Subject: Slim wing servo for moulded gliders

Hello,

We supply control gear to builders of moulded model gliders, who fit it into their own wings. The new wings are too thin for our present servos. We need a slim digital position servo of the 8 mm class, about 4,000 a year.

The wing pocket is 9 mm deep, 40 mm wide and 48 mm high, and must take everything but the arm and the lead. With its lead the servo may weigh 25 g. Our moulded frame needs three 3.0 mm holes in the servo's middle plane: two 29.6 mm apart, and a third midway between them and 33.3 mm lower. The output axis lies in that plane, 6.6 mm from its centre line on the side where the lead leaves, and points up past the two upper holes. Our arms have a 15-tooth spline, 3.9 mm across, and an M2 screw.

At 7.4 V we need 9 kg·cm (0.88 N·m) at stall and 0.10 s for 60°. In fast flight it must hold 0.3 N·m for minutes. Travel is 60° each way. Free play makes flaps flutter: 0.3 mm at a 10 mm arm is the most we can accept. A flap that jams for a few seconds must not burn the servo out.

The receiver supplies 5.0 to 8.4 V and pulses of 0.9 to 2.1 ms, on a three-pin plug of 2.54 mm pitch. The wing is closed and dry, so no waterproofing is needed. Our repair bench must be able to change worn gears with hand tools.

This is a premium product: strength in that thickness comes before price, but we won't pay for show. We take it that you have the usual precision shop, with machining, gear cutting, moulding, casting, sheet work and electronics assembly, and outside suppliers for the rest.

Regards

# The design

Heights count from the underside of the body, x from its middle.

**What the thin wing leaves to work with**

1. **Load cases.** Stall is 0.88 N·m, which is 88 N at a 10 mm arm. The long load is 0.3 N·m, or 30 N. The speed asks for 600°/s, or 100 rpm.

2. **Body.** It is 25 x 8 x 34.3 mm, which leaves 0.5 mm on each side in the pocket. Three lugs in the middle plane carry the holes. An upper lug sees up to about 100 N across its face at stall. At its root, 7.4 wide and 1.5 thick, that is 100 x 2.3 / 2.78 = 83 MPa, against about 276 MPa yield for 6061-T6.

**A motor as thick as the case**

3. **Motor.** I take a coreless motor of 8 x 20 mm: 44,000 rpm free, 3.7 mN·m at stall, and about 3.5 after the drop in bridge and lead. An iron-cored one has a heavier rotor and cogs near neutral. A 7 mm motor would fit inside closed walls. If torque follows the cross-section, though, it gives 2.7 mN·m and needs about 455:1, while the speed allows only 44,000 / 100 = 440:1.

4. **Window.** The 8.05 bore breaks through both broad faces. A 3.4 mm window on each face removes the feather edges, and the can lies flush.

5. **Stance.** The motor stands parallel to the output. Laid flat, it would need a crown gear, whose play depends on its axial setting.

**385:1 through wheels of 7 mm**

6. **Ratio.** With 72 % efficiency, an estimate, the torque needs at least 0.88 / (0.0035 x 0.72) = 349:1. The speed allows 440:1. I choose 385:1.

7. **Five stages.** These are 10:45 and 12:43 in module 0.15, 9:32 in 0.2, then 8:22 and 9:22 in 0.3. With four, an even split needs 4.4:1 each. The last wheel would then have 40 teeth on 7.1 mm, module 0.17 instead of 0.3, under a tooth force of about 0.88 / 0.0031 = 284 N.

8. **Folding.** In a row the five centre distances add up to 21.4 mm, and the body would swallow a mounting hole. So the second gear runs back over the motor, and the net distance is 4.05 + 4.45 + 4.8 = 13.3 mm. The fourth wheel lies over the output wheel, in a 2.7 mm waist of the output shaft.

9. **Gear steel.** All gears are case-hardened 16MnCr5. The third and fourth pinions are cut on their own solid shafts, and their wheels are pressed on, so no bore weakens them. The output wheel, end stop, journals and spline are one piece.

**Bearings in half-millimetre walls**

10. **Output.** Ball bearings of 7 mm outside leave 0.5 mm of wall. Their static rating is about 115 N. At 0.3 N·m the mesh puts 50 N on each, and the arm at mid-spline adds 30 x 12.5 / 9.4 = 40 N to the upper one. At stall the mesh alone gives about 150 N, and the arm adds up to 88 x 12.5 / 9.4 = 117 N to the upper one, together 2.3 times its rating.

11. **Train.** The slower shafts run on ground journals in phosphor-bronze bushes of 2 mm outside. Beside the fourth shaft the output bearings leave only 4.8 - 3.5 = 1.3 mm from its axis, too little for ball bearings on such journals. End play is 0.05 mm.

**A case cut across, not along**

12. **Three sections.** The seams are at 17.6 and 26.9. Two shells split along the middle plane would cut every bearing seat in half. Here each seat is cut in one piece of metal. Tongues, a spigot and the motor itself locate the sections, and four M1.4 x 18 screws clamp them with 2.3 mm of thread engaged.

13. **Milled 6061-T6.** The walls beside the gears are 0.4 mm. At 4,000 a year milling holds the seats and needs no die. Aluminium also carries the motor's heat away.

**Knowing and holding the angle**

14. **Sensor.** A potentiometer sits under the lower bearing in the same bore. Its split blade springs into a slot in the output shaft, so it adds no play. It reads 110° each way, and an end stop at 90° protects it.

15. **Board.** It measures 11.2 x 17 x 1 and stands beside the motor. It carries regulator, controller and a four-transistor bridge. A shunt lets the controller fold a stall back to 0.7 A after half a second. It is also to cap the output at 0.88 N·m, which isn't in the model yet. A silicone pad, squeezed from 1 to 0.8 mm, leads the bridge's heat into the rear wall.

16. **Wires.** Three 26 AWG cores leave through a grommet that grips them. Three thin wires go to the potentiometer, and two run to the motor along a channel in the floor.

**Making**

- Case sections: milled and black anodised. The bush seats are cut in one set-up with the upper seam.
- First, second and third gears and motor pinion: metal injection moulded, since our finest hob is module 0.3.
- Fourth gear, both pinions and output shaft: turned and hobbed. Journals are ground after hardening.
- Bushes: turned and reamed. Grommet: moulded in TPE. Pad: die-cut. Board: FR4, parts placed and reflowed.
- Bought: motor, potentiometer, ball bearings, screws, plug, wire and twist tie.

**Assembly and service**

1. Press the third and fourth wheels onto their pinions. Bond the motor pinion onto the shaft's flat.
2. Press the upper bearing and three bushes into the top case and turn it upside down.
3. Set in the fourth gear and output shaft together, since the shaft's collar traps the wheel. Add the third, second and first gears, and grease them.
4. Press two bushes and the lower bearing into the middle case and lower it over the journals.
5. Set in the motor, with a bead of soft polyurethane adhesive along both edges of its two windows, then bond in the potentiometer at mid-travel.
6. Solder all eight wires with the grommet on the lead. Stick the pad to the board and bond the board in its slot.
7. Seat the grommet, slide on the bottom case, tighten the screws, calibrate the angle and the torque cap, and tie up the lead.

For service, four screws free the top case. The output journals slide in their bearings, so the gears lift out by hand. For the motor pinion the bottom case comes off too: the bench cuts the motor's beads with a knife, twists it out and solders in a new one with its pinion on, set in fresh beads. The torque cap was set for the old motor, so it is then calibrated again at the arm.

**Check against the brief**

- Pocket: met. 35.4 wide, 42.9 high over lug and spline, 8.0 thick (at most 8.03 over the motor), against 40, 48 and 9.
- Mass: estimated at 21 g against 25, to be weighed.
- Frame holes, output axis, spline and M2 screw: met. Holes of 3.0, two 2 x 14.8 = 29.6 apart and the third 31.0 + 2.3 = 33.3 lower; axis 6.6 off centre on the lead's side; 15 teeth on 3.9; M2 thread 4 deep.
- Stall torque: 0.0035 x 385 x 0.72 = 0.97 N·m by calculation, which the controller's cap is to hold to the 0.88 asked for; to be tested. Teeth and ball bearings are over their static limits there, as the weak spots show.
- Speed: 44,000 / 385 rpm is 685°/s free, or 0.088 s for 60°. That leaves 12 ms for starting, to be tested.
- Holding 0.3 N·m: the motor gives 1.08 mN·m at about 0.67 A, so 0.67² x 3.2 Ω = 1.4 W of heat. To be tested.
- Travel: met, 60° each way with stops at 90°.
- Play: estimated at 1.2° with the bearings' clearance, or 0.21 mm at 10 mm. To be tested.
- Jammed flap: limited by the controller, to be tested.
- Plug: met, three contacts at 2.54 mm. Supply range and pulses: the board is specified for them, to be tested.
- Gear change: met for all but the motor pinion, whose change is to be tested. The third and fourth wheels are changed together with their pinions, and the motor pinion, which is bonded to the motor, together with the motor. Epoxy would tie the motor to the case for good, so it is to be set in soft polyurethane adhesive (curing silicone fouls the brushes); the model still names epoxy and has to be changed. At an estimated 1 MPa its four beads, 5.7 mm long and 0.3 mm high, hold 4 x 5.7 x 0.3 x 1 = 6.8 N, which at 3.8 mm from the axis is 26 mN·m against the motor's 3.7. The bond's hold on a hot motor and its release have to be tested.
- Dry wing: met, with no seals.
- 4,000 a year: the processes suit it. Price: not costed.

Weak spots that the thickness leaves open:

- Tooth flanks in the late stages see an estimated 2,660 MPa at stall, and 3,050 at the worst point, over the usual static limit of 2,400. No larger wheel fits.
- The ball bearings are over their static rating at stall, and a supply of 8.4 V raises every stall load by about 13 %. The controller is therefore to use its shunt to cap the output at 0.88 N·m on any supply, set by the torque measured at each servo's arm, since the 72 % is an estimate; this may cost some of the 12 ms for starting. A question to the buyer: may stalls at 0.88 N·m mark teeth and bearings, or should the cap be 0.3 x 115 / 90 = 0.38 N·m, which both can stand?
- The third pinion's foot and the fourth pinion's lower journal have little reserve at stall. How much isn't shown: their bending, with the notch at the shoulder, must be worked out before release. If it is too high, they need more diameter or the cap must come down.
- The end stop guards the sensor. A full stall against it would press the aluminium at about 330 MPa (447 N on 1.36 mm²), above yield. The stop needs more than 447 / 276 = 1.62 mm² of contact, or a steel insert in the case.

design.py (build123d, millimetres) builds the pieces and their assembly, and ends with product, the parts list, where each made piece names the folder of its shop programs. Its other words: bodies: what moves as one, the first standing still; joins: how the copies of a body hold; joints: a tree, each at 0 in the pose drawn; flexible: thin and springy; stops: copies that meet at the end of a range; couples: gears, screws, belts and cables; cables: drawn only; order: each copy with the way it comes from, and how far; show: about six seconds of the product at work; stands: false if it is held, hung or bolted down; mounted: what a wall, door or bench holds; part_of: the larger machine; in_place: wound, tied or threaded where it sits; yearly: how many are made in a year; spec: the ratings, loads, sizes and flows of such a product; drives: what moves each axis; tools: tool points with their payload; tolerances: datums, sizes and fits that matter, by piece. Part 1 of 2:

FILE: design.py
"""Slim wing servo, 8 mm, 9 kg cm: a coreless motor and five spur stages in a milled case of three sections."""
from math import acos, atan2, cos, hypot, pi, radians, sin, tan
from typing import NamedTuple

from build123d import *


# Case. Heights count from the underside of the body, x from its middle.
WIDTH, THICK, HEIGHT, CORNER_R = 25, 8, 34.3, 1.2
LOW_SEAM, HIGH_SEAM = 17.6, 26.9
EDGE_CHAMFER = 0.4
LUG_LONG, LUG_WIDE, LUG_THICK, LUG_CUT, LUG_FILLET = 5.2, HEIGHT - HIGH_SEAM, 1.5, 1, 0.5
LUG_HOLE, LUG_HOLE_OUT, LUG_HOLE_RISE = 3, 2.3, 0.4
SCREW_X, SCREW_Y = 11.15, 2.75
SCREWS = [(i * SCREW_X, j * SCREW_Y) for i, j in ((1, 1), (-1, 1), (-1, -1), (1, -1))]
RECESS_X, RECESS_Y, RECESS_R, RECESS_DEEP = 9.7, LUG_THICK / 2 + EDGE_CHAMFER, 2.2, 1
HEAD_D, HEAD_HIGH = 2.2, 0.8
SCREW_D, SCREW_PITCH, SCREW_LONG, SCREW_CLEAR = 1.4, 0.3, 18, 1.5  # M1.4 x 18
THREAD_DEEP, TAP_DRILL, TAP_DRILL_DEEP = 3, 1.1, 3.8
LEAD_IN, FINE_LEAD_IN, EDGE = 0.3, 0.15, 0.1  # at mouths and ends, the last two where the wall has no more
SLIM, BAY_LEAD_IN = 30, 0.5  # the slope of the lead-ins in the thin broad walls, and the length of the bay's
WINDOW_WIDE, WINDOW_FOOT, WINDOW_TOP = 3.4, 3, 23.5
WINDOW_Y, WINDOW_R = 3.8, 1.5  # the window's flanks are arcs about this line
SHAFT_HOLE = 4.2

# Axes, on the middle plane
OUT_X, MOTOR_X = -6.6, 6.7
THIRD_X, FOURTH_X = 2.65, -1.8  # the first gear runs under the third, the second over the motor

# Motor
MOTOR_D, MOTOR_LONG, MOTOR_TOP, MOTOR_CAP = 8, 20, 23.3, 0.6
MOTOR_FOOT, MOTOR_RPM = MOTOR_TOP - MOTOR_LONG, 44000
MOTOR_BORE = 8.05
NOSE_D, NOSE_HIGH, NOSE_HOLE = 2.5, 0.4, 2.55
MOTOR_SHAFT_D, MOTOR_SHAFT_FLAT, MOTOR_SHAFT_OUT = 0.8, 0.1, 1.2
MOTOR_PINION_LONG, BOND_PLAY = 0.75, 0.02
TAB_X, TAB_Y, TAB_HIGH = -1.5, 0.9, 1  # solder tabs under the brush cap


class Gear(NamedTuple):
    module: float
    teeth: int
    shift: float
    tip_d: float
    backlash: float = 0
    pressure: float = 25

    @property
    def root_d(self):
        return self.module * (self.teeth - 2.5 + 2 * self.shift)


# Gear train, from the motor on: pinion k drives wheel k, 385 : 1 in all, with about a degree of play at the output.
# At stall the roots of the last three stages see 700 to 1070 MPa with their notch, and their flanks 2660 MPa at the pitch point
# (3050 at the inner point of single contact); at the rated torque, 365 and 1560 (1780). No larger wheel goes into the case
PINIONS = [Gear(0.15, 10, 0.55, 1.95, pressure=20), Gear(0.15, 12, 0.55, 2.24), Gear(0.2, 9, 0.5, 2.33),
           Gear(0.3, 8, 0.5, 3.21, 0.006), Gear(0.3, 9, 0.75, 3.61, 0.006)]
WHEELS = [Gear(0.15, 45, -1.01, 6.73, 0.035, 20), Gear(0.15, 43, -1.03, 6.44, 0.035), Gear(0.2, 32, -0.74, 6.5, 0.035),
          Gear(0.3, 22, -0.66, 6.78, 0.012), Gear(0.3, 22, -0.22, 7.08, 0.006)]
ROOT_BLEND = 0.3  # the tip radius of the basic rack, in modules
AXES_X = [MOTOR_X, THIRD_X, MOTOR_X, THIRD_X, FOURTH_X, OUT_X]
FACES, WHEEL_GAP, END_PLAY = [0.4, 0.5, 1, 1.85, 3.3], 0.1, 0.05
DECK, PROUD = 24, 0.1  # the bushes stand proud as thrust faces
STACK = [0, 1, 2, 4, 3]  # the wheels from the deck upward: the fourth lies over the output wheel
LEVELS = [DECK + PROUD + sum(FACES[j] + WHEEL_GAP for j in STACK[:STACK.index(k)]) for k in range(5)]
GEAR_TOP = LEVELS[3] + FACES[3]
STUBS, PRESS = {3: 2.6, 4: 3}, 0.01  # under its wheel, a pinion's teeth are ground to stubs that suit the hardened hole
BROACH_PILOTS = {3: 2, 4: 2.45}

# The gears' journals run in bronze bushes: bore and length. The press closes a bore by about half of the journal's play
BUSH_BORE, FOOT_BORE, BUSH_SEAT, BUSH_PRESS, JOURNAL_PLAY = 1.4, 1.1, 2, 0.015, 0.02
SHORT_BUSH, LONG_BUSH, FOOT_BUSH = (BUSH_BORE, 2.2), (BUSH_BORE, 3.2), (FOOT_BORE, DECK + PROUD - MOTOR_TOP)
JOURNAL_D, JOURNAL_LONG, ARBOR_LONG = BUSH_BORE - JOURNAL_PLAY, 2.1, 3.1
FOOT_D, FOOT_END = FOOT_BORE - JOURNAL_PLAY, MOTOR_TOP + END_PLAY
FIRST_BORE = FOOT_D + 0.05  # the first gear turns on the third pinion's foot, where this play is 0.03 degrees at the output
PINION_FEET = [MOTOR_TOP + MOTOR_SHAFT_OUT - MOTOR_PINION_LONG, LEVELS[0], LEVELS[1], FOOT_END, LEVELS[4] - JOURNAL_LONG]

# Gear room
ROOM_R, PINION_ROOM_R = 3.6, 2.1
ROOF, HIGH_DECK = GEAR_TOP + END_PLAY + PROUD, LEVELS[4] - PROUD
STEP_X, PAD_R = FOURTH_X + 0.6, 2  # the edge of the high deck, and the half ring that the second gear rests on
TONGUE_X, TONGUE_WIDE, TONGUE_HIGH, SPIGOT_PLAY = 11.5, 2.8, 1, 0.02
MILL_R, STOP_MILL_R = 1.05, 0.75  # inside corners
# Seats of the bushes: x, height of the mouth, height of the floor
LID_SEATS = [(FOURTH_X, ROOF, ROOF - PROUD + SHORT_BUSH[1]), (THIRD_X, ROOF, ROOF - PROUD + SHORT_BUSH[1]), (MOTOR_X, HIGH_SEAM, LEVELS[4] + LONG_BUSH[1])]
DECK_SEATS = [(FOURTH_X, HIGH_DECK, LEVELS[4] - LONG_BUSH[1]), (THIRD_X, DECK, MOTOR_TOP)]

# Output shaft. Bearings: bore, outside, width. They are the largest that the case takes, with static ratings of about 115 N.
TOP_BEARING, LOW_BEARING = (4, 7, 2), (3, 7, 2)  # MR74 and 618/3
COLLAR_D, COLLAR_HIGH, COLLAR_FOOT = 4.7, 0.2, GEAR_TOP + WHEEL_GAP
TOP_SEAT_END, LOW_SEAT_END = COLLAR_FOOT + COLLAR_HIGH + END_PLAY + TOP_BEARING[2], 24.5
TOP_SEAT_D, LOW_SEAT_D = TOP_BEARING[1] - PRESS, LOW_BEARING[1] - PRESS
JOURNAL_SLIP = 0.005  # the inner rings slide on, so that the gears can be changed by hand
TOP_JOURNAL, LOW_JOURNAL = TOP_BEARING[0] - JOURNAL_SLIP, LOW_BEARING[0] - JOURNAL_SLIP
RING_RELIEF_D, RING_RELIEF = 5.6, 0.1  # clears the inner rings
SHAFT_FOOT = LOW_SEAT_END - LOW_BEARING[2] - LEAD_IN
HUB_D, HUB_HOLE, WAIST_D, WAIST_BLEND = 3.6, 4, 2.7, 0.3  # the fourth wheel runs in the waist
STOP_R, STOP_WIDE, STOP_FOOT, STOP_ROOM_R, STOP_ANGLE = 2.75, 2.6, 24.7, 3.25, 90  # the end stop under the wheel
SPLINE_TEETH, SPLINE_D, SPLINE_OUT, FLUTE_DEEP = 15, 3.9, 3.4, 0.3  # 15-tooth servo spline, 3.9 across
KEY_SLOT_WIDE, KEY_SLOT_DEEP = 1.2, 1.2
ARM_THREAD, ARM_PITCH = 2, 0.4  # M2 arm screw
ARM_THREAD_DEEP, ARM_DRILL, ARM_DRILL_DEEP = 4, 1.6, 5
TRAVEL, STALL_TORQUE = 60, 0.88

# The faces that set each shaft's end play, with their bands, plus or minus
CLOSE_BAND = 0.01  # ground shoulders, and floors that are milled in one set-up with the upper seam
WIDE_BAND = 0.02  # a bush's length, and the lower bearing's shoulder from the upper seam
THRUST_R = 0.85  # where a gear's shoulder runs on its bush

# Potentiometer, board and their rooms
POT_D, POT_HIGH, POT_TOP, POT_POCKET = 7, 3, LOW_SEAT_END - LOW_BEARING[2], 7.03
POT_RECESS_D, POT_RECESS, POT_FLOOR = 5.8, 0.4, 0.5
POT_SHAFT_D, POT_KEY_D, POT_PIN_PITCH, POT_PIN_Y, POT_PIN_LONG = 2.6, 2, 1.2, -2, 1
BLADE_LONG, BLADE_SPRING, BLADE_SPLIT = 2.2, 0.04, 0.4
BAY_LEFT, BAY_RIGHT, BAY_WIDE, BAY_R, BAY_FLOOR = -10.2, 3, 6.8, 2.1, 1.2
CHANNEL_WIDE = 4.2
SPIGOT_X, SPIGOT_LONG, SPIGOT_HIGH = -0.5, 2.8, 1.6
BOARD_WIDE, BOARD_HIGH, BOARD_THICK, BOARD_R = 11.2, 17, 1, 0.5
BOARD_X, BOARD_BACK, BOARD_TOP, BOARD_SLOT = -3.3, 2.6, 18.6, 1.2  # the slot takes the thickest board that IPC-4101 allows
BOARD_Z, BOARD_FACE = BOARD_TOP - BOARD_HIGH / 2, BOARD_BACK - BOARD_THICK
HEAT_PAD_WIDE, HEAT_PAD_HIGH, HEAT_PAD_THICK = 5.4, 5.6, 1  # the rear wall squeezes it to 0.8
HEAT_PAD_X, HEAT_PAD_Z, HEAT_PAD_R = -1.8, 13, 1

# Grommet and lead
CORE_D, LEAD_Z = 1.25, 15.4
NECK_WIDE, NECK_HIGH, EAR_WIDE, EAR_HIGH, EAR_THICK = 2.5, 5, 3.5, 4, 0.8
NECK_SQUEEZE, CORE_GRIP = 0.2, 0.15  # the notch squeezes the neck, and the neck the lead
NECK_LONG = BAY_LEFT + WIDTH / 2 + 0.05
FLANGE_WIDE, FLANGE_HIGH, FLANGE_THICK, FLANGE_R = 4.6, 6, 1.2, 1
FLANGE_BLEND, FLANGE_BACK_BLEND = 0.5, 0.3
BOOT_WIDE, BOOT_HIGH, BOOT_LONG, BOOT_R, BOOT_TAPER, BOOT_RIDGE = 3, 4.8, 1.6, 0.4, 9, 0.1
PLUG_LONG, PLUG_WIDE, PLUG_THICK, PLUG_PITCH, PLUG_CRIMP = 14, 7.9, 2.6, 2.54, 4  # JR servo plug

# The lead is wound in a flat hank round its plug, with x along the hank and z across the ribbon
HANK = Plane((-33.8, -2.4, 15.5), x_dir=(0.2, 0.67, -0.71), z_dir=(0.78, 0.32, 0.53))
HANK_NEAR, HANK_FAR, PLUG_X = -19, 12.5, 0.7  # centres of the loops at both ends, and the plug's back
HANK_TURNS, HANK_R, LAYER = 3, 4.5, 1.3
HANK_FLARE, HANK_LEAN, HANK_SLIP = 1.3, -1.1, 0.6  # the far loops are wider and lean aside, the near ones slip sideways
TIE_X, TIE_WIDE, TIE_THICK = -3.5, 3, 0.15
KNOT_WIDE, KNOT_THICK, KNOT_LONG, TAIL_LONG, TAIL_ANGLES = 1.4, 1, 3, 5.5, (125, 136)

# Solder pads on the board, as x and height in the case
LEAD_PADS = [(-5.2, LEAD_Z + k * CORE_D) for k in (1, 0, -1)]
POT_PADS = [(OUT_X + k * POT_PIN_PITCH, 12.4) for k in (-1, 0, 1)]
MOTOR_PADS = [(-2.35, 12.7), (0.6, 12.7)]
POT_WIRE_D, MOTOR_WIRE_D = 0.5, 0.6

UP = (Align.CENTER, Align.CENTER, Align.MIN)
DOWN = (Align.CENTER, Align.CENTER, Align.MAX)


def level(z):
    return Plane.XY.offset(z)


def polar(r, angle):
    return r * cos(angle), r * sin(angle)


def teeth(gear, over=0.0):
    """The outline of a spur gear with a tooth on +x, over larger across its tips: involute flanks, and the roots that the basic rack rolls out."""
    pressure, pitch_r, step = radians(gear.pressure), gear.module * gear.teeth / 2, 2 * pi / gear.teeth
    base_r, root_r, tip_r = pitch_r * cos(pressure), gear.root_d / 2, (gear.tip_d + over) / 2
    thick = gear.module * (pi / 2 + 2 * gear.shift * tan(pressure)) - gear.backlash
    blend = ROOT_BLEND * gear.module
    sunk = pitch_r - root_r - blend
    aside = thick / 2 + sunk * tan(pressure) + blend / cos(pressure)

    def on_root(slope):
        along = sunk / tan(slope)
        u, v = along + blend * cos(slope), pitch_r - sunk - blend * sin(slope)
        return hypot(u, v), (aside + along) / pitch_r - atan2(u, v)

    def on_flank(r):
        roll = acos(base_r / r)
        return r, thick / (2 * pitch_r) + tan(pressure) - pressure - tan(roll) + roll

    root = [on_root(pressure + (pi / 2 - pressure) * t) for t in (0, 0.2, 0.55)]
    flank = [root[0], *[on_flank(root[0][0] + (tip_r - root[0][0]) * t) for t in (0.2, 0.55, 1)]]
    gap = [*root, (root_r, step / 2), *[(r, step - a) for r, a in root[::-1]]]
    edges = []
    for mid in (k * step for k in range(gear.teeth)):
        for curve, way in ((flank, -1), (flank, 1), (gap, 1)):
            edges.append(Edge.make_spline([Vector(polar(r, mid + way * a)) for r, a in curve]))
        edges.append(Edge.make_three_point_arc(*(polar(tip_r, mid + way * flank[-1][1]) for way in (-1, 0, 1))))
    outline = Face(Wire.combine(edges)[0])
    return outline if outline.normal_at().Z > 0 else -outline


def turned(corners):
    """A solid of revolution through corners of diameter and height; a third size rounds the corner."""
    with BuildPart(mode=Mode.PRIVATE) as blank:
        with BuildSketch(Plane.XZ) as section:
            Polygon((0, corners[0][1]), *[(d / 2, z) for d, z, *_ in corners], (0, corners[-1][1]), align=None)
            for d, z, r in (corner for corner in corners if len(corner) == 3):
                fillet(section.vertices().sort_by_distance((d / 2, z))[0], r)
        revolve(axis=Axis.Z)
    return blank.part


def from_foot(corners):
    return [(d, z - corners[0][1], *blend) for d, z, *blend in corners]


def rim(gear, foot, top):
    """The corners of a gear's blank, with the ends of its teeth chamfered."""
    return [(gear.tip_d - 2 * EDGE, foot), (gear.tip_d, foot + EDGE), (gear.tip_d, top - EDGE), (gear.tip_d - 2 * EDGE, top)]


def journal(d, shoulder, end, lead_in=LEAD_IN):
    """The corners of a journal, from its lower end upward."""
    way = 1 if end > shoulder else -1
    return [(d, shoulder, EDGE), (d, end - way * lead_in), (d - 2 * lead_in, end)][::way]


def mesh_angles():
    """How far each shaft of the train is turned when the output stands at neutral."""
    angles = [0.0]
    for k in reversed(range(5)):
        toward = 0 if AXES_X[k + 1] > AXES_X[k] else 180
        angles.insert(0, toward + (180 - WHEELS[k].teeth * (angles[0] - toward - 180)) % 360 / PINIONS[k].teeth)
    return angles


def stadium(x0, x1, r):
    """A round-ended outline on the middle plane, with its centres at x0 and x1."""
    with BuildSketch(mode=Mode.PRIVATE) as outline:
        with Locations(((x0 + x1) / 2, 0)):
            SlotCenterToCenter(abs(x1 - x0), 2 * r)
    return outline.sketch


def block(x0, x1, wide, r):
    """A rounded rectangle on the middle plane, from x0 to x1."""
    with BuildSketch(mode=Mode.PRIVATE) as outline:
        with Locations(((x0 + x1) / 2, 0)):
            RectangleRounded(x1 - x0, wide, r)
    return outline.sketch


def seat(d, deep, lead_in=EDGE, slope=45):
    """The room of a flat-bottomed hole with a lead-in, down from z = 0."""
    with BuildPart(mode=Mode.PRIVATE) as room:
        Cylinder(d / 2, deep, align=DOWN)
        Cone(d / 2, d / 2 + lead_in * tan(radians(slope)), lead_in, align=DOWN)
    return room.part


def drilled(d, deep, angle=140):
    """The room of a drilled hole with its point, down from z = 0."""
    with BuildPart(mode=Mode.PRIVATE) as room:
        Cylinder(d / 2, deep, align=DOWN)
        with Locations((0, 0, -deep)):
            Cone(0, d / 2, d / 2 / tan(radians(angle / 2)), align=DOWN)
    return room.part


def from_below(x, z):
    return Location((x, 0, z), (180, 0, 0))


def lug_outline(rise=0.0):
    """A mounting lug that stands out along +x from x = 0."""
    with BuildSketch(mode=Mode.PRIVATE) as lug:
        Rectangle(LUG_LONG, LUG_WIDE, align=(Align.MIN, Align.CENTER))
        chamfer(lug.vertices().group_by(Axis.X)[-1], LUG_CUT)
        with Locations((LUG_HOLE_OUT, rise)):
            Circle(LUG_HOLE / 2, mode=Mode.SUBTRACT)
    return lug.sketch


def window_outline():
    """The cuts that open the motor's bore through both broad faces."""
    with BuildSketch(mode=Mode.PRIVATE) as outline:
        with Locations((MOTOR_X, -WINDOW_Y), (MOTOR_X, WINDOW_Y)):
            SlotOverall(WINDOW_WIDE, 2 * WINDOW_R)
    return outline.sketch


def crown_outline():
    """What the four screw recesses leave of the top face, run on past both ends."""
    with BuildSketch(mode=Mode.PRIVATE) as crown:
        Rectangle(WIDTH + 2 * LUG_LONG, THICK)
        with GridLocations(2 * (RECESS_X + LUG_LONG), 2 * (RECESS_Y + LUG_LONG), 2, 2):
            RectangleRounded(2 * LUG_LONG, 2 * LUG_LONG, RECESS_R, mode=Mode.SUBTRACT)
    return crown.sketch


def tongue_outline(play=0.0):
    return block(play - TONGUE_X, TONGUE_X - play, TONGUE_WIDE - 2 * play, MILL_R - play)


def make_top_case():
    with BuildPart() as case:
        with BuildSketch(level(HEIGHT - RECESS_DEEP)):
            add(crown_outline())
        extrude(amount=RECESS_DEEP)
        brow = case.edges().group_by(Axis.Z)[-1].filter_by(lambda e: abs(e.center().X) < WIDTH / 2 + LUG_LONG - 0.1)
        chamfer(brow, EDGE_CHAMFER)
        with BuildSketch(level(HIGH_SEAM)):
            RectangleRounded(WIDTH, THICK, CORNER_R)
        extrude(amount=HEIGHT - HIGH_SEAM, mode=Mode.INTERSECT)
        with BuildSketch(level(HIGH_SEAM)):
            RectangleRounded(WIDTH, THICK, CORNER_R)
        extrude(amount=HEIGHT - RECESS_DEEP - HIGH_SEAM)

        # Side lugs, with a fillet at the root
        with BuildSketch(Plane.XZ):
            with Locations((WIDTH / 2, HEIGHT - LUG_WIDE / 2)):
                add(lug_outline(LUG_HOLE_RISE))
            mirror(about=Plane.YZ)
        extrude(amount=LUG_THICK / 2, both=True)
        with BuildSketch(level(HEIGHT - LUG_WIDE)):
            Rectangle(WIDTH + 2 * LUG_FILLET, LUG_THICK + 2 * LUG_FILLET)
            with GridLocations(WIDTH + 2 * LUG_FILLET, LUG_THICK + 2 * LUG_FILLET, 2, 2):
                Circle(LUG_FILLET, mode=Mode.SUBTRACT)
        extrude(amount=LUG_WIDE - RECESS_DEEP)

        # A tongue at each end locates it on the middle case
        with BuildSketch(level(HIGH_SEAM)):
            add(tongue_outline(SPIGOT_PLAY))
        extrude(amount=-TONGUE_HIGH)
        chamfer(case.edges().group_by(Axis.Z)[0], LEAD_IN)
        with BuildSketch(level(HIGH_SEAM)):
            add(stadium(OUT_X, MOTOR_X, ROOM_R))
        extrude(amount=-TONGUE_HIGH, mode=Mode.SUBTRACT)

        # Gear room
        with BuildSketch(level(HIGH_SEAM)):
            add(stadium(OUT_X, FOURTH_X, ROOM_R))
            add(stadium(FOURTH_X, THIRD_X, PINION_ROOM_R))
        extrude(amount=ROOF - HIGH_SEAM, mode=Mode.SUBTRACT)

        # Seats of the upper bearing and the bushes
        with Locations(from_below(OUT_X, ROOF)):
            add(seat(TOP_SEAT_D, TOP_SEAT_END - ROOF), mode=Mode.SUBTRACT)
            Cylinder(RING_RELIEF_D / 2, TOP_SEAT_END + RING_RELIEF - ROOF, align=DOWN, mode=Mode.SUBTRACT)
        for x, mouth, floor in LID_SEATS:
            with Locations(from_below(x, mouth)):
                add(seat(BUSH_SEAT, floor - mouth), mode=Mode.SUBTRACT)

        with Locations((OUT_X, 0, HEIGHT)):
            Hole(SHAFT_HOLE / 2)
        with Locations(level(HEIGHT)), Locations(*SCREWS):
            Hole(SCREW_CLEAR / 2)
    return case.part


def stop_room_outline():
    """The room that the stop swings in, about the output's axis; its two flat walls are the ends of the travel."""
    with BuildSketch(mode=Mode.PRIVATE) as room:
        Circle(STOP_ROOM_R)
        with Locations((STOP_WIDE / 2, 0)):
            Rectangle(THICK, THICK, align=(Align.MIN, Align.CENTER), mode=Mode.SUBTRACT)
        fillet(room.vertices().group_by(Axis.X)[-1], STOP_MILL_R)
        Circle(HUB_HOLE / 2)
    return room.sketch


def make_middle_case():
    with BuildPart() as case:
        with BuildSketch(level(LOW_SEAM)):
            RectangleRounded(WIDTH, THICK, CORNER_R)
        extrude(amount=HIGH_SEAM - LOW_SEAM)

        # Spigot for the bottom case, with the board's slot through it
        with Locations((SPIGOT_X, 0, LOW_SEAM)):
            Box(SPIGOT_LONG, BAY_WIDE - 2 * SPIGOT_PLAY, SPIGOT_HIGH, align=DOWN)
        with Locations(((OUT_X + MOTOR_X) / 2, BOARD_BACK - BOARD_SLOT / 2, BOARD_TOP)):
            Box(MOTOR_X - OUT_X, BOARD_SLOT, BOARD_TOP - LOW_SEAM + SPIGOT_HIGH, align=DOWN, mode=Mode.SUBTRACT)
        chamfer(case.edges().group_by(Axis.Z)[0].filter_by(Axis.X), LEAD_IN)

        # Gear well: a high deck under the last stage, a low one under the first three, and the second gear's half ring
        with BuildSketch(level(HIGH_SEAM)):
            add(stadium(OUT_X, MOTOR_X, ROOM_R))
        extrude(amount=HIGH_DECK - HIGH_SEAM, mode=Mode.SUBTRACT)
        for x, mouth, floor in DECK_SEATS:
            with Locations((x, 0, mouth)):
                add(seat(BUSH_SEAT, mouth - floor), mode=Mode.SUBTRACT)
        with BuildSketch(level(HIGH_DECK)):
            add(block(STEP_X, MOTOR_X, 2 * ROOM_R, MILL_R))
            add(stadium(THIRD_X, MOTOR_X, ROOM_R))
        extrude(amount=DECK - HIGH_DECK, mode=Mode.SUBTRACT)
        with BuildSketch(level(DECK)), Locations((MOTOR_X, 0)):
            Circle(PAD_R)
            Rectangle(PAD_R, 2 * PAD_R, align=(Align.MAX, Align.CENTER), mode=Mode.SUBTRACT)
        extrude(amount=LEVELS[1] - DECK)
        with Locations((MOTOR_X, 0, LEVELS[1])):
            Hole(NOSE_HOLE / 2)

        # Notches for the top case's tongues, and the room of the end stop
        with BuildSketch(level(HIGH_SEAM)):
            add(tongue_outline())
            add(stadium(OUT_X, MOTOR_X, TONGUE_WIDE), mode=Mode.SUBTRACT)
        extrude(amount=-TONGUE_HIGH - WHEEL_GAP, mode=Mode.SUBTRACT)
        with BuildSketch(level(HIGH_DECK)), Locations((OUT_X, 0)):
            add(stop_room_outline())
        extrude(amount=LOW_SEAT_END - HIGH_DECK, mode=Mode.SUBTRACT)

        with Locations(from_below(MOTOR_X, LOW_SEAM)):
            add(seat(MOTOR_BORE, MOTOR_TOP - LOW_SEAM, LEAD_IN, SLIM), mode=Mode.SUBTRACT)
        with BuildSketch(level(LOW_SEAM)):
            add(window_outline())
        extrude(amount=WINDOW_TOP - LOW_SEAM, mode=Mode.SUBTRACT)

        # One bore takes the lower bearing and, behind it, the potentiometer with its key
        with Locations(from_below(OUT_X, LOW_SEAM)):
            add(seat(POT_POCKET, POT_TOP - LOW_SEAM, LEAD_IN, SLIM), mode=Mode.SUBTRACT)
            Cylinder(LOW_SEAT_D / 2, LOW_SEAT_END - LOW_SEAM, align=DOWN, mode=Mode.SUBTRACT)
            Cylinder(RING_RELIEF_D / 2, LOW_SEAT_END + RING_RELIEF - LOW_SEAM, align=DOWN, mode=Mode.SUBTRACT)
        with BuildSketch(level(LOW_SEAM)):
            add(stadium(OUT_X - POT_D / 2, OUT_X, POT_KEY_D / 2 + END_PLAY))
        extrude(amount=POT_TOP - LOW_SEAM, mode=Mode.SUBTRACT)
        with Locations((-WIDTH / 2, 0, LEAD_Z)):  # upper part of the grommet's notch
            Box(2 * (WIDTH / 2 + OUT_X), NECK_WIDE, NECK_HIGH, mode=Mode.SUBTRACT)

        with Locations(level(HIGH_SEAM)), Locations(*SCREWS):
            Hole(SCREW_CLEAR / 2)
    return case.part


def make_bottom_case():
    with BuildPart() as case:
        with BuildSketch():
            RectangleRounded(WIDTH, THICK, CORNER_R)
        extrude(amount=LOW_SEAM)
        chamfer(case.edges().group_by(Axis.Z)[0], EDGE_CHAMFER)

        # Third lug, with a fillet at the root
        with BuildSketch(Plane.XZ):
            add(lug_outline(), rotation=-90)
        extrude(amount=LUG_THICK / 2, both=True)
        with BuildSketch(Plane.YZ):
            Rectangle(LUG_THICK + 2 * LUG_FILLET, LUG_FILLET, align=(Align.CENTER, Align.MAX))
            with Locations((0, -LUG_FILLET)), GridLocations(LUG_THICK + 2 * LUG_FILLET, 1, 2, 1):
                Circle(LUG_FILLET, mode=Mode.SUBTRACT)
        extrude(amount=LUG_WIDE / 2, both=True)

        with Locations((MOTOR_X, 0, LOW_SEAM)):
            add(seat(MOTOR_BORE, LOW_SEAM - WINDOW_FOOT, LEAD_IN, SLIM), mode=Mode.SUBTRACT)
        with BuildSketch(level(WINDOW_FOOT)):
            add(window_outline())
        extrude(amount=LOW_SEAM - WINDOW_FOOT, mode=Mode.SUBTRACT)

        # Bay of the board, channel for the motor's wires and notch for the grommet
        with BuildSketch(level(BAY_FLOOR)):
            add(block(BAY_LEFT, BAY_RIGHT, BAY_WIDE, BAY_R))
            add(stadium(0, MOTOR_X, CHANNEL_WIDE / 2))
        extrude(amount=LOW_SEAM - BAY_FLOOR, mode=Mode.SUBTRACT)
        with BuildSketch(level(LOW_SEAM - BAY_LEAD_IN)):
            add(block(BAY_LEFT, BAY_RIGHT, BAY_WIDE, BAY_R))
        extrude(amount=BAY_LEAD_IN, taper=-SLIM, mode=Mode.SUBTRACT)
        with Locations((-WIDTH / 2, 0, LEAD_Z)):
            Box(2 * NECK_LONG, NECK_WIDE, NECK_HIGH, mode=Mode.SUBTRACT)

        # M1.4 threads
        with Locations(level(LOW_SEAM)), Locations(*SCREWS):
            add(drilled(TAP_DRILL, TAP_DRILL_DEEP), mode=Mode.SUBTRACT)
            Hole(SCREW_D / 2, THREAD_DEEP)
    return case.part


def shaft_profile(hub=HUB_D):
    """The output shaft's corners, from its foot to its top; hub is the diameter at the end stop."""
    top, wheel_top, collar_top = HEIGHT + SPLINE_OUT, LEVELS[4] + FACES[4], COLLAR_FOOT + COLLAR_HIGH
    return from_foot([*journal(LOW_JOURNAL, LOW_SEAT_END, SHAFT_FOOT), (HUB_D, LOW_SEAT_END),
                      *[(HUB_D, STOP_FOOT), (hub, STOP_FOOT)] * (hub > HUB_D), (hub, LEVELS[4]), *rim(WHEELS[4], LEVELS[4], wheel_top),
                      (WAIST_D, wheel_top, WAIST_BLEND), (WAIST_D, COLLAR_FOOT, WAIST_BLEND), (COLLAR_D, COLLAR_FOOT), (COLLAR_D, collar_top),
                      (TOP_JOURNAL, collar_top, EDGE), (TOP_JOURNAL, TOP_SEAT_END - FINE_LEAD_IN), (SPLINE_D, TOP_SEAT_END),
                      (SPLINE_D, top - FINE_LEAD_IN), (SPLINE_D - 2 * FINE_LEAD_IN, top)])


def stop_outline():
    """The hub with the stop's lug, which points along -x at neutral."""
    with BuildSketch(mode=Mode.PRIVATE) as stop:
        Circle(STOP_R)
        Rectangle(STOP_R, STOP_WIDE, align=(Align.MAX, Align.CENTER), mode=Mode.INTERSECT)
        Circle(HUB_D / 2)
        fillet(stop.vertices().filter_by_position(Axis.X, -HUB_D / 2, 0), STOP_MILL_R)
    return stop.sketch


def flute():
    """One V-shaped groove of the spline, on +x; it runs out at z = 0, the top of the case."""
    with BuildPart(mode=Mode.PRIVATE) as groove:
        with BuildSketch():
            Polygon((-FLUTE_DEEP, 0), (FLUTE_DEEP, -2 * FLUTE_DEEP), (FLUTE_DEEP, 2 * FLUTE_DEEP), align=None)
        extrude(amount=SPLINE_OUT)
        Cone(0, 2 * FLUTE_DEEP, 2 * FLUTE_DEEP, rotation=(0, 90, 0))
    return groove.part


def make_output_shaft():
    """Wheel, end stop, two plain journals and the spline in one piece."""
    corners = shaft_profile()
    long = corners[-1][1]
    with BuildPart() as shaft:
        add(turned(corners))
        extrude(teeth(WHEELS[4], EDGE / 4), amount=long, mode=Mode.INTERSECT)
        with BuildSketch(level(STOP_FOOT - SHAFT_FOOT)):
            add(stop_outline())
        extrude(amount=LEVELS[4] - STOP_FOOT)
        with Locations((0, 0, long - SPLINE_OUT)), PolarLocations(SPLINE_D / 2, SPLINE_TEETH):
            add(flute(), mode=Mode.SUBTRACT)
        with Locations((0, 0, long)):
            add(drilled(ARM_DRILL, ARM_DRILL_DEEP), mode=Mode.SUBTRACT)
            Hole(ARM_THREAD / 2, ARM_THREAD_DEEP)
        # Slot for the potentiometer's blade, with its lead-in
        half = KEY_SLOT_WIDE / 2
        with BuildSketch(Plane.YZ):
            Polygon((0, 0), (half + LEAD_IN, 0), (half, LEAD_IN), (half, KEY_SLOT_DEEP), (0, KEY_SLOT_DEEP), align=None)
            mirror(about=Plane.YZ)
        extrude(amount=LOW_JOURNAL, both=True, mode=Mode.SUBTRACT)
    return shaft.part


def pinion_profile(k):
    """The corners of pinion k from its foot up: journal, teeth and stubs, journal."""
    stub, top = STUBS[k], journal(JOURNAL_D, GEAR_TOP, GEAR_TOP + JOURNAL_LONG)
    if k == 3:
        shoulder = LEVELS[2] + FACES[2]
        return from_foot([*journal(FOOT_D, LEVELS[2], FOOT_END, FINE_LEAD_IN), (stub - 2 * EDGE, LEVELS[2]), (stub, LEVELS[2] + EDGE),
                          (stub, shoulder), *rim(PINIONS[k], shoulder, GEAR_TOP), *top])
    return from_foot([*journal(JOURNAL_D, LEVELS[4], PINION_FEET[k]), *rim(PINIONS[k], LEVELS[4], LEVELS[3]),
                      (stub, LEVELS[3]), (stub, GEAR_TOP - EDGE), (stub - 2 * EDGE, GEAR_TOP), *top])


def pinion(k):
    """Cut on its own shaft, so that no bore weakens it."""
    corners = pinion_profile(k)
    with BuildPart() as shaft:
        add(turned(corners))
        extrude(teeth(PINIONS[k], EDGE / 4), amount=corners[-1][1], mode=Mode.INTERSECT)
    return shaft.part


def make_third_pinion():
    return pinion(3)


def make_fourth_pinion():
    return pinion(4)


def stub_hole(k):
    """The hole of the wheel on pinion k: the pinion's own teeth, tight on their ground tops."""
    with BuildSketch(mode=Mode.PRIVATE) as hole:
        add(teeth(PINIONS[k]._replace(tip_d=STUBS[k] - PRESS)))
        Circle(BROACH_PILOTS[k] / 2)
    return hole.sketch


def make_fourth_gear():
    with BuildPart() as wheel:
        add(turned(rim(WHEELS[3], 0, FACES[3])))
        extrude(teeth(WHEELS[3], EDGE / 4), amount=FACES[3], mode=Mode.INTERSECT)
        extrude(stub_hole(4), amount=FACES[3], dir=(0, 0, 1), mode=Mode.SUBTRACT)
    return wheel.part


def make_third_gear():
    """Metal injection moulded like the first two, not hobbed, since the shop's finest hob is module 0.3"""
    with BuildPart() as wheel:
        extrude(teeth(WHEELS[2]), amount=FACES[2])
        extrude(stub_hole(3), amount=FACES[2], dir=(0, 0, 1), mode=Mode.SUBTRACT)
    return wheel.part


def arbor_profile():
    shoulder = LEVELS[4] - END_PLAY - LEVELS[1]
    return journal(JOURNAL_D, shoulder, shoulder + ARBOR_LONG)


def make_second_gear():
    """Wheel, pinion and arbor are one metal injection moulding"""
    corners = arbor_profile()
    with BuildPart() as gear:
        extrude(teeth(WHEELS[1]), amount=FACES[1])
        extrude(teeth(PINIONS[2]), amount=corners[0][1])
        add(turned([(JOURNAL_D, 0), *corners[1:]]))
    return gear.part


def make_first_gear():
    """Wheel and pinion are one metal injection moulding"""
    long = LEVELS[2] - LEVELS[0]
    with BuildPart() as gear:
        extrude(teeth(WHEELS[0]), amount=FACES[0])
        extrude(teeth(PINIONS[1]), amount=long)
        with Locations((0, 0, long)):
            add(seat(FIRST_BORE, long), mode=Mode.SUBTRACT)
    return gear.part


def motor_shaft_outline(play=0.0):
    with BuildSketch(mode=Mode.PRIVATE) as outline:
        Circle((MOTOR_SHAFT_D + play) / 2)
        with Locations(((MOTOR_SHAFT_D + play) / 2 - MOTOR_SHAFT_FLAT, 0)):
            Rectangle(MOTOR_SHAFT_D, MOTOR_SHAFT_D, align=(Align.MIN, Align.CENTER), mode=Mode.SUBTRACT)
    return outline.sketch


def make_motor_pinion():
    """The shaft's flat drives it, so that no press strains its thin rim. Metal injection moulded, not hobbed"""
    with BuildPart() as gear:
        with BuildSketch():
            add(teeth(PINIONS[0]))
            add(motor_shaft_outline(BOND_PLAY), mode=Mode.SUBTRACT)
        extrude(amount=MOTOR_PINION_LONG)
    return gear.part


def bush(bore, long):
    """z = 0 is the thrust face."""
    with BuildPart() as part:
        Cylinder((BUSH_SEAT + BUSH_PRESS) / 2, long, align=DOWN)
        chamfer(part.edges().sort_by(Axis.Z)[0], EDGE)
        add(seat(bore, long), mode=Mode.SUBTRACT)
    return part.part


def make_short_bush():
    return bush(*SHORT_BUSH)


def make_long_bush():
    return bush(*LONG_BUSH)


def make_foot_bush():
    return bush(*FOOT_BUSH)


def lead_passage():
    with BuildSketch(mode=Mode.PRIVATE) as passage:
        SlotOverall(3 * CORE_D - CORE_GRIP, CORE_D - CORE_GRIP, rotation=90)
    return passage.sketch


def make_grommet():
    """Along x, with the case's wall at x = 0."""
    with BuildPart() as grommet:
        with BuildSketch(Plane.YZ):
            RectangleRounded(FLANGE_WIDE, FLANGE_HIGH, FLANGE_R)
        extrude(amount=-FLANGE_THICK)
        fillet(grommet.edges().group_by(Axis.X)[0], FLANGE_BLEND)
        fillet(grommet.edges().group_by(Axis.X)[-1], FLANGE_BACK_BLEND)
        # The boot's narrow sides rise to a ridge at the mould's seam
        with BuildSketch(Plane.YZ.offset(-FLANGE_THICK)) as boot:
            half = [(BOOT_WIDE / 2, BOOT_HIGH / 2), (0, BOOT_HIGH / 2 + BOOT_RIDGE), (-BOOT_WIDE / 2, BOOT_HIGH / 2)]
            Polygon(*half, *[(-y, -z) for y, z in half], align=None)
            fillet(boot.vertices().filter_by(lambda corner: abs(corner.X) > BOOT_R), BOOT_R)
        extrude(amount=-BOOT_LONG, taper=BOOT_TAPER)
        # Neck, and the ears that catch inside the wall
        with BuildSketch(Plane.YZ):
            Rectangle(NECK_WIDE + NECK_SQUEEZE, NECK_HIGH + NECK_SQUEEZE)
        extrude(amount=NECK_LONG + EAR_THICK)
        with BuildSketch(Plane.YZ.offset(NECK_LONG)):
            Rectangle(EAR_WIDE, EAR_HIGH)
        extrude(amount=EAR_THICK)
        with BuildSketch(Plane.YZ):
            add(lead_passage())
        extrude(amount=THICK, both=True, mode=Mode.SUBTRACT)
    return grommet.part


def make_control_board():
    with BuildPart() as board:
        with BuildSketch():
            RectangleRounded(BOARD_WIDE, BOARD_HIGH, BOARD_R)
        extrude(amount=BOARD_THICK)
    return board.part


def make_heat_pad():
    with BuildPart() as pad:
        with BuildSketch():
            RectangleRounded(HEAT_PAD_WIDE, HEAT_PAD_HIGH, HEAT_PAD_R)
        extrude(amount=HEAT_PAD_THICK)
    return pad.part


def make_motor():
    """The can with its brush cap; z = 0 is the face that bears on the deck."""
    with BuildPart() as motor:
        Cylinder(MOTOR_D / 2, MOTOR_LONG - MOTOR_CAP, align=DOWN)
        chamfer(motor.edges().filter_by(GeomType.CIRCLE), 0.1)
        with Locations((0, 0, MOTOR_CAP - MOTOR_LONG)):
            Cylinder(MOTOR_D / 2 - 0.05, MOTOR_CAP, align=DOWN)
        Cylinder(NOSE_D / 2, NOSE_HIGH, align=UP)
        with Locations((TAB_X, TAB_Y, -MOTOR_LONG), (TAB_X, -TAB_Y, -MOTOR_LONG)):
            Box(0.2, 0.8, TAB_HIGH, align=DOWN)
        Hole(MOTOR_SHAFT_D / 2 + 0.02, MOTOR_LONG - 2)
    return motor.part


def make_motor_rotor():
    with BuildPart() as rotor:
        extrude(motor_shaft_outline(), amount=MOTOR_SHAFT_OUT)
        with Locations((0, 0, MOTOR_SHAFT_OUT - MOTOR_PINION_LONG)):
            Cylinder(MOTOR_SHAFT_D / 2, MOTOR_SHAFT_OUT - MOTOR_PINION_LONG + MOTOR_LONG - 2, align=DOWN)
    return rotor.part


def make_potentiometer():
    """z = 0 is the rim that bears on the lower bearing's outer ring."""
    with BuildPart() as pot:
        with BuildSketch():
            Circle(POT_D / 2)
            add(stadium(-POT_D / 2, 0, POT_KEY_D / 2))
        extrude(amount=-POT_HIGH)
        chamfer(pot.edges().group_by(Axis.Z)[-1], LEAD_IN)
        with Locations((0, POT_PIN_Y, -POT_HIGH)), GridLocations(POT_PIN_PITCH, 1, 3, 1):
            Box(0.6, 0.2, POT_PIN_LONG, align=DOWN)
        CounterBoreHole(POT_SHAFT_D / 2 + 0.02, POT_RECESS_D / 2, POT_RECESS, POT_HIGH - POT_FLOOR)
    return pot.part


def make_potentiometer_shaft():
    """Its split blade springs against both flanks of the output shaft's slot: no play, and it gives to what is left of the offset."""
    with BuildPart() as shaft:
        with Locations((0, 0, -POT_RECESS)):
            Box(BLADE_LONG, KEY_SLOT_WIDE + BLADE_SPRING, KEY_SLOT_DEEP, align=UP)
            chamfer(shaft.edges().filter_by(Axis.X).group_by(Axis.Z)[-1], LEAD_IN)
            Cylinder(POT_SHAFT_D / 2, POT_HIGH - POT_FLOOR - POT_RECESS, align=DOWN)
            Box(POT_SHAFT_D, BLADE_SPLIT, 2 * KEY_SLOT_DEEP, mode=Mode.SUBTRACT)
    return shaft.part


def ring(bore, outside, wide, edge=0.0):
    with BuildPart() as part:
        Cylinder(outside / 2, wide, align=UP)
        Hole(bore / 2)
        if edge:
            chamfer(part.edges().filter_by(GeomType.CIRCLE), edge)
    return part.part


def inner_ring(bore, outside, wide):
    return ring(bore, bore + 0.3 * (outside - bore), wide, 0.1)


def outer_ring(bore, outside, wide):
    """The outer ring with the balls and their cage, which stand back from its faces."""
    with BuildPart() as part:
        add(ring(outside - 0.3 * (outside - bore), outside, wide, 0.1))
        with Locations((0, 0, 0.2)):
            add(ring(bore + 0.3 * (outside - bore) + 0.06, outside - 0.4, wide - 0.4))
    return part.part


def make_case_screw():
    """Pan head with a size 0 cross recess."""
    with BuildPart() as screw:
        Cylinder(HEAD_D / 2, HEAD_HIGH, align=UP)
        fillet(screw.edges().sort_by(Axis.Z)[-1], HEAD_HIGH / 2)
        Cylinder(SCREW_D / 2, SCREW_LONG, align=DOWN)
        for plane in (Plane.XZ, Plane.YZ):
            with BuildSketch(plane):
                Polygon((-0.75, HEAD_HIGH), (-0.25, 0.1), (0.25, 0.1), (0.75, HEAD_HIGH), align=None)
            extrude(amount=0.18, both=True, mode=Mode.SUBTRACT)
    return screw.part


def make_plug():
    """Three-way plug along +x; the cores enter at x = 0."""
    with BuildPart() as plug:
        Box(PLUG_LONG, PLUG_THICK, PLUG_WIDE, align=(Align.MIN, Align.CENTER, Align.CENTER))
        chamfer(plug.edges().filter_by(Axis.X).group_by(Axis.Y)[0], 0.6)
        for plane, size, deep in ((Plane.YZ, 1.6, PLUG_CRIMP), (Plane.YZ.offset(PLUG_LONG), 0.9, -6)):
            with BuildSketch(plane):
                with GridLocations(1, PLUG_PITCH, 1, 3):
                    Rectangle(size, size)
            extrude(amount=deep, mode=Mode.SUBTRACT)
        with Locations((PLUG_LONG / 2, PLUG_THICK / 2, 0)), Locations(*[(0, 0, k * PLUG_PITCH) for k in (-1, 0, 1)]):
            Box(3, 0.8, 1.4, mode=Mode.SUBTRACT)
    return plug.part


def make_twist_tie():
    """A foil tie round the hank's waist, with its twisted knot and two tails."""
    waist_y, waist_z = HANK_R + CORE_D / 2, 1.5 * CORE_D
    knot = (TIE_WIDE / 2, waist_y + TIE_THICK + KNOT_THICK / 2 + 0.05)
    flag, tail = (Location((knot[1], KNOT_LONG / 2 - 0.3), angle) for angle in TAIL_ANGLES)
    with BuildPart() as tie:
        with BuildSketch(Plane.YZ):
            RectangleRounded(2 * (waist_y + TIE_THICK), 2 * (waist_z + TIE_THICK), CORE_D / 2 + TIE_THICK)
            RectangleRounded(2 * waist_y, 2 * waist_z, CORE_D / 2, mode=Mode.SUBTRACT)
        extrude(amount=TIE_WIDE)
        with BuildSketch(level(-KNOT_LONG / 2), mode=Mode.PRIVATE) as strands:
            with Locations(knot):
                Ellipse(KNOT_WIDE / 2, KNOT_THICK / 2)
        add(Solid.extrude_linear_with_rotation(strands.sketch.face(), knot, (0, 0, KNOT_LONG), 360))
        with BuildSketch(Plane.YZ.offset(knot[0])), Locations(flag):
            Polygon((0, -0.3), (0.8, -1.2), (TAIL_LONG, -1.4), (TAIL_LONG - 1, -0.6), (TAIL_LONG - 0.8, 0.5), (0, 0.3), align=None)
        extrude(amount=TIE_THICK)
        with BuildSketch(Plane.YZ), Locations(tail):
            Rectangle(TAIL_LONG, TIE_THICK, align=(Align.MIN, Align.CENTER))
        extrude(amount=TIE_WIDE)
    return tie.part


def at(x, z, turn=0, y=0):
    """A place in the case, which stands on its third lug."""
    return Location((x, y, z + LUG_LONG), (0, 0, turn))


def hanging(x, z):
    return at(x, z) * Rot(180, 0, 0)


def point(x, y, z):
    return [x, y, z + LUG_LONG]


def behind_board(x, z, y=BOARD_BACK):
    return at(x, z, y=y) * Rot(90, 0, 0)


def cable(d, colour, *stations):
    """A wire fixed in the case, through stations of (place, heading)."""
    return {"d": d, "finish": f"{colour} plastic", "through": [["case", list(Vector(place)), list(Vector(heading).normalized())] for place, heading in stations]}

def lead_core(k, colour):
    """Core k of the ribbon (1 brown, 0 red, -1 yellow): from its pad through the grommet and round the hank to the plug."""
    def station(place, heading, across=(0, 0, 1)):
        return Vector(place) + Vector(across).normalized() * k * CORE_D, heading

    def in_hank(place, heading, across=(0, 0, 1)):
        place, heading = station(place, heading, across)
        return HANK.from_local_coords(place), HANK.from_local_coords(heading) - HANK.origin

    out, back = (1, 0, 0), (-1, 0, 0)
    stations = [station(point(LEAD_PADS[1][0], BOARD_FACE - CORE_D / 2, LEAD_Z), back),
                station(point(NECK_LONG + EAR_THICK - WIDTH / 2, 0, LEAD_Z), back),
                station(point(-WIDTH / 2 - FLANGE_THICK - BOOT_LONG, 0, LEAD_Z), back),
                station(point(-21.9, -0.5, 14), (-1, -0.15, -0.38), (-0.38, 0.2, 1)),
                in_hank((-1, -2.4, 6.4), (0, 0.25, -1), (0, 1, 0.25)),
                in_hank((3, -2.5, 2.7), (1, -0.2, 0), (0.2, 1, 0)),
                in_hank((8.5, -5.4, 1.6), (1, -0.3, -0.4), (0.5, 1, 1))]
    for turn in range(HANK_TURNS):
        near, slip = HANK_R - turn * LAYER, turn * HANK_SLIP
        far, lean = near + HANK_FLARE, HANK_LEAN if turn else 0
        stations += [in_hank(place, heading) for place, heading in (
            ((HANK_FAR, -far, lean), out), ((HANK_FAR + far, 0, HANK_LEAN), (0, 1, 0)), ((HANK_FAR, far, HANK_LEAN), back), ((TIE_X, near, 0), back),
            ((HANK_NEAR, near, slip), back), ((HANK_NEAR - near, 0, slip), (0, -1, 0)), ((HANK_NEAR, -near, slip), out),
            ((TIE_X, -near if turn < HANK_TURNS - 1 else 0, 0), out))]
    spread = k * (PLUG_PITCH - CORE_D)
    return cable(CORE_D, colour, *stations, *[in_hank((PLUG_X + deep, 0, spread), out) for deep in (1, PLUG_CRIMP)])


def pot_wire(pad, colour):
    """Down from a pin of the potentiometer, in front of the lead, and round onto its pad."""
    x, z = pad
    return cable(POT_WIRE_D, colour, (point(x, POT_PIN_Y, POT_TOP - POT_HIGH - POT_PIN_LONG), BELOW), (point(x, POT_PIN_Y, z - POT_PIN_Y), BELOW),
                 (point(x, 0, z), (0, 1, 0)), (point(x, BOARD_FACE, z), (0, 1, 0)))


def motor_wire(pad, y, colour):
    """From a tab of the motor along the channel, up in front of the board's parts, and round onto its pad."""
    x, z = pad
    bend_r, low = BOARD_FACE + TAB_Y, MOTOR_FOOT - TAB_HIGH + MOTOR_WIRE_D / 2
    tab, corner = Vector(point(MOTOR_X + TAB_X, y, low)), Vector(point(x, -TAB_Y, low))
    way = (corner - tab).normalized()
    return cable(MOTOR_WIRE_D, colour, (tab, way), (corner - way * bend_r, way), (point(x, -TAB_Y, low + bend_r), ABOVE),
                 (point(x, -TAB_Y, z - bend_r), ABOVE), (point(x, BOARD_FACE, z), (0, 1, 0)))


def placed(x, z, band=CLOSE_BAND):
    """The band of the level face through x, z on the middle plane."""
    return {"at": [x, 0, z], "place": band}


def gear_bands(low, high, corners=()):
    """The bands of a gear's two thrust faces, and of the journals among its corners."""
    journals = [{"at": [0, 0, (a[1] + b[1]) / 2], "d": a[0], "size": [0, 0.006]} for a, b in zip(corners, corners[1:]) if a[0] == b[0] <= JOURNAL_D]
    return {"features": [placed(THRUST_R, low), placed(THRUST_R, high), *journals]}


if __name__ == "__main__":
    turns = mesh_angles()
    screw, short_bush, long_bush = make_case_screw(), make_short_bush(), make_long_bush()
    assembly = Compound(children=[
        at(0, 0) * make_middle_case(),  # Middle case-1
        at(0, 0) * make_top_case(),  # Top case-1
        at(0, 0) * make_bottom_case(),  # Bottom case-1
        *[at(x, HEIGHT - RECESS_DEEP, 45, y) * screw for x, y in SCREWS],  # Case screw
        at(MOTOR_X, MOTOR_TOP) * make_motor(),  # Motor-1
        at(MOTOR_X, MOTOR_TOP, turns[0]) * make_motor_rotor(),  # Motor rotor-1
        at(MOTOR_X, PINION_FEET[0], turns[0]) * make_motor_pinion(),  # Motor pinion-1
        at(THIRD_X, LEVELS[0], turns[1]) * make_first_gear(),  # First gear-1
        at(MOTOR_X, LEVELS[1], turns[2]) * make_second_gear(),  # Second gear-1
        at(THIRD_X, LEVELS[2], turns[3]) * make_third_gear(),  # Third gear-1
        at(THIRD_X, PINION_FEET[3], turns[3]) * make_third_pinion(),  # Third pinion-1
        at(FOURTH_X, LEVELS[3], turns[4]) * make_fourth_gear(),  # Fourth gear-1
        at(FOURTH_X, PINION_FEET[4], turns[4]) * make_fourth_pinion(),  # Fourth pinion-1
        at(OUT_X, SHAFT_FOOT) * make_output_shaft(),  # Output shaft-1
        *[hanging(x, ROOF - PROUD) * short_bush for x in (FOURTH_X, THIRD_X)],  # Short bush
        hanging(MOTOR_X, LEVELS[4]) * long_bush,  # Long bush-1
        at(FOURTH_X, LEVELS[4]) * long_bush,  # Long bush-2
        at(THIRD_X, LEVELS[0]) * make_foot_bush(),  # Foot bush-1
        at(OUT_X, TOP_SEAT_END - TOP_BEARING[2]) * outer_ring(*TOP_BEARING),  # Upper bearing outer ring-1
        at(OUT_X, TOP_SEAT_END - TOP_BEARING[2]) * inner_ring(*TOP_BEARING),  # Upper bearing inner ring-1
        at(OUT_X, POT_TOP) * outer_ring(*LOW_BEARING),  # Lower bearing outer ring-1
        at(OUT_X, POT_TOP) * inner_ring(*LOW_BEARING),  # Lower bearing inner ring-1
        at(OUT_X, POT_TOP) * make_potentiometer(),  # Potentiometer-1
        at(OUT_X, POT_TOP) * make_potentiometer_shaft(),  # Potentiometer shaft-1
        behind_board(BOARD_X, BOARD_Z) * make_control_board(),  # Control board-1
        behind_board(HEAT_PAD_X, HEAT_PAD_Z, BOARD_BACK + HEAT_PAD_THICK) * make_heat_pad(),  # Heat pad-1
        at(-WIDTH / 2, LEAD_Z) * make_grommet(),  # Grommet-1
        HANK.location * Pos(PLUG_X, 0, 0) * make_plug(),  # Plug-1
        HANK.location * Pos(TIE_X, 0, 0) * make_twist_tie(),  # Twist tie-1
    ])

GEARS = ["First gear", "Second gear", "Third gear", "Fourth gear"]
TRAIN = ["rotor", "first gear", "second gear", "third gear", "fourth gear", "output"]
PINION_COPIES = [f"{name}-1" for name in ("Motor pinion", *GEARS[:2], "Third pinion", "Fourth pinion")]
WHEEL_COPIES = [f"{name}-1" for name in (*GEARS, "Output shaft")]
LID_BUSHES, DECK_BUSHES = ["Short bush-1", "Short bush-2", "Long bush-1"], ["Long bush-2", "Foot bush-1"]
ALUMINIUM, GEAR_STEEL, BRONZE, ANODISED = "aluminium 6061-T6", "case-hardening steel 16MnCr5", "phosphor bronze", "black anodised"
MOTOR_UNIT = f"coreless DC motor 8 x 20, 7.4 V, {MOTOR_RPM} rpm, 3.7 mNm and 2.3 A at stall, shaft with a flat"
POT_UNIT = "rotary potentiometer 5 kOhm linear over 220 degrees, 7 x 3, split blade shaft"
ABOVE, BELOW = [0, 0, 1], [0, 0, -1]

product = {
    "name": "Slim wing servo, 8 mm, 9 kg cm",
    "yearly": 4000,
    "pieces": {
        "Top case": {"folder": "top_case", "material": ALUMINIUM, "finish": ANODISED},
        "Middle case": {"folder": "middle_case", "material": ALUMINIUM, "finish": ANODISED},
        "Bottom case": {"folder": "bottom_case", "material": ALUMINIUM, "finish": ANODISED},
        **{name: {"folder": name.lower().replace(" ", "_"), "material": GEAR_STEEL, "finish": "steel"}
           for name in (*GEARS, "Motor pinion", "Third pinion", "Fourth pinion", "Output shaft")},
        **{name: {"folder": name.lower().replace(" ", "_"), "material": BRONZE, "finish": "bronze"} for name in ("Short bush", "Long bush", "Foot bush")},
        "Grommet": {"folder": "grommet", "material": "TPE", "finish": "black rubber"},
        "Control board": {"folder": "control_board", "material": "FR4", "finish": "green plastic"},
        "Heat pad": {"folder": "heat_pad", "material": "silicone", "finish": "light blue rubber"},
        "Case screw": {"bought": "pan head screw M1.4 x 18, cross recess, nickel-plated, with thread-locking patch", "material": "steel", "finish": "nickel",
                       "threads": [{"male": True, "d": SCREW_D, "pitch": SCREW_PITCH, "from": [0, 0, 5 - SCREW_LONG], "to": [0, 0, -SCREW_LONG]}]},
        "Motor": {"bought": MOTOR_UNIT, "material": "steel", "finish": "nickel", "grams": 4.9},
        "Motor rotor": {"bought": MOTOR_UNIT, "material": "steel", "finish": "steel", "grams": 0.1},
        "Potentiometer": {"bought": POT_UNIT, "material": "PBT-GF30", "finish": "green plastic", "grams": 0.25},
        "Potentiometer shaft": {"bought": POT_UNIT, "material": "acetal (POM)", "finish": "white plastic", "grams": 0.03},
        "Plug": {"bought": "JR servo plug, 3 crimped contacts at 2.54, 3 A", "material": "PA66", "finish": "black plastic", "grams": 0.4},
        "Twist tie": {"bought": "metallised foil twist tie, 3 wide", "material": "PET", "finish": "gold", "flexible": True},
        **{f"{place} bearing {part} ring": {"bought": name, "material": "bearing steel 100Cr6", "finish": "steel"}
           for place, name in (("Upper", "ball bearing MR74 4 x 7 x 2"), ("Lower", "ball bearing 618/3, open, 3 x 7 x 2")) for part in ("inner", "outer")},
    },
    "bodies": {
        "case": ["Middle case-1"],
        "rotor": ["Motor rotor-1", "Motor pinion-1"],
        "first gear": ["First gear-1"],
        "second gear": ["Second gear-1"],
        "third gear": ["Third pinion-1", "Third gear-1"],
        "fourth gear": ["Fourth pinion-1", "Fourth gear-1"],
        "output": ["Output shaft-1", "Upper bearing inner ring-1", "Lower bearing inner ring-1", "Potentiometer shaft-1"],
    },
    "joins": [
        ["Motor pinion-1", "Motor rotor-1", "glue"],  # anaerobic retaining compound
        ["Third gear-1", "Third pinion-1", "press"],
        ["Fourth gear-1", "Fourth pinion-1", "press"],
        *[[copy, "Top case-1", "press"] for copy in LID_BUSHES],
        *[[copy, "Middle case-1", "press"] for copy in DECK_BUSHES],
        ["Upper bearing outer ring-1", "Top case-1", "press"],
        ["Lower bearing outer ring-1", "Middle case-1", "press"],
        ["Motor-1", "Middle case-1", "glue"],  # epoxy
        ["Potentiometer-1", "Middle case-1", "glue"],
        ["Control board-1", "Middle case-1", "glue"],  # epoxy; held to the slot's rear wall until it sets, so that the pad is squeezed
        ["Heat pad-1", "Control board-1", "glue"],  # by the pad's own adhesive face; its other face is a slick film
    ],
    "joints": [
        # The controller uses 60 degrees each way, for pulses of 0.9 to 2.1 ms; the end stop keeps the potentiometer inside its 110
        {"name": "output", "type": "hinge", "on": "case", "moves": "output", "at": point(OUT_X, 0, ROOF), "axis": ABOVE, "range": [-STOP_ANGLE, STOP_ANGLE]},
        *[{"name": TRAIN[k], "type": "hinge", "on": "case", "moves": TRAIN[k], "at": point(AXES_X[k], 0, PINION_FEET[k]), "axis": ABOVE} for k in reversed(range(5))],
    ],
    "stops": [{"joint": "output", "at": way * STOP_ANGLE, "between": ["Output shaft-1", "Middle case-1"]} for way in (-1, 1)],
    "couples": [{"follows": TRAIN[k], "drive": TRAIN[k + 1], "ratio": -WHEELS[k].teeth / PINIONS[k].teeth, "between": [PINION_COPIES[k], WHEEL_COPIES[k]]}
                for k in reversed(range(5))],
    # Teeth and journals run in synthetic gear grease with PTFE (NLGI 1, friction 0.08), which gives the train 72 %.
    # At 7.4 V, less the drop in bridge and lead: 3.5 mN m x 385 x 0.72 = 0.97 N m at stall, a third of it for long. The free motor would give
    # 685 degrees a second; the rating of 0.10 s for 60 degrees leaves the rest for friction and speeding up.
    "drives": [{"joint": "output", "by": ["Motor-1", "Motor rotor-1"], "rated": 0.3, "peak": STALL_TORQUE, "speed": 600, "brake": False}],
    "tools": [{"on": "Output shaft-1", "at": point(OUT_X, -10, HEIGHT + SPLINE_OUT), "payload_kg": 9}],
    # Supply rail: 5.0 to 8.4 V (7.4 V rated) and 2.3 A at stall from the receiver, on the red and brown cores (26 AWG) of the lead.
    # Logic rail: 3.3 V, 10 mA, from the board's regulator. The yellow core brings the command pulse to the controller.
    # Motor: the board's H-bridge of four MOSFETs, which drives, brakes and coasts, on two 28 AWG wires. A shunt tells the controller
    # the current: it cuts a short at once, and after half a second of stall falls back to 0.7 A, which spares the winding.
    # Potentiometer: the controller's ADC, on three 32 AWG wires.
    "cables": [
        lead_core(1, "#3a2422"), lead_core(0, "#c8252b"), lead_core(-1, "#e0a81e"),
        *[pot_wire(pad, colour) for pad, colour in zip(POT_PADS, ("black", "white", "red"))],
        motor_wire(MOTOR_PADS[0], -TAB_Y, "red"), motor_wire(MOTOR_PADS[1], TAB_Y, "blue"),
    ],
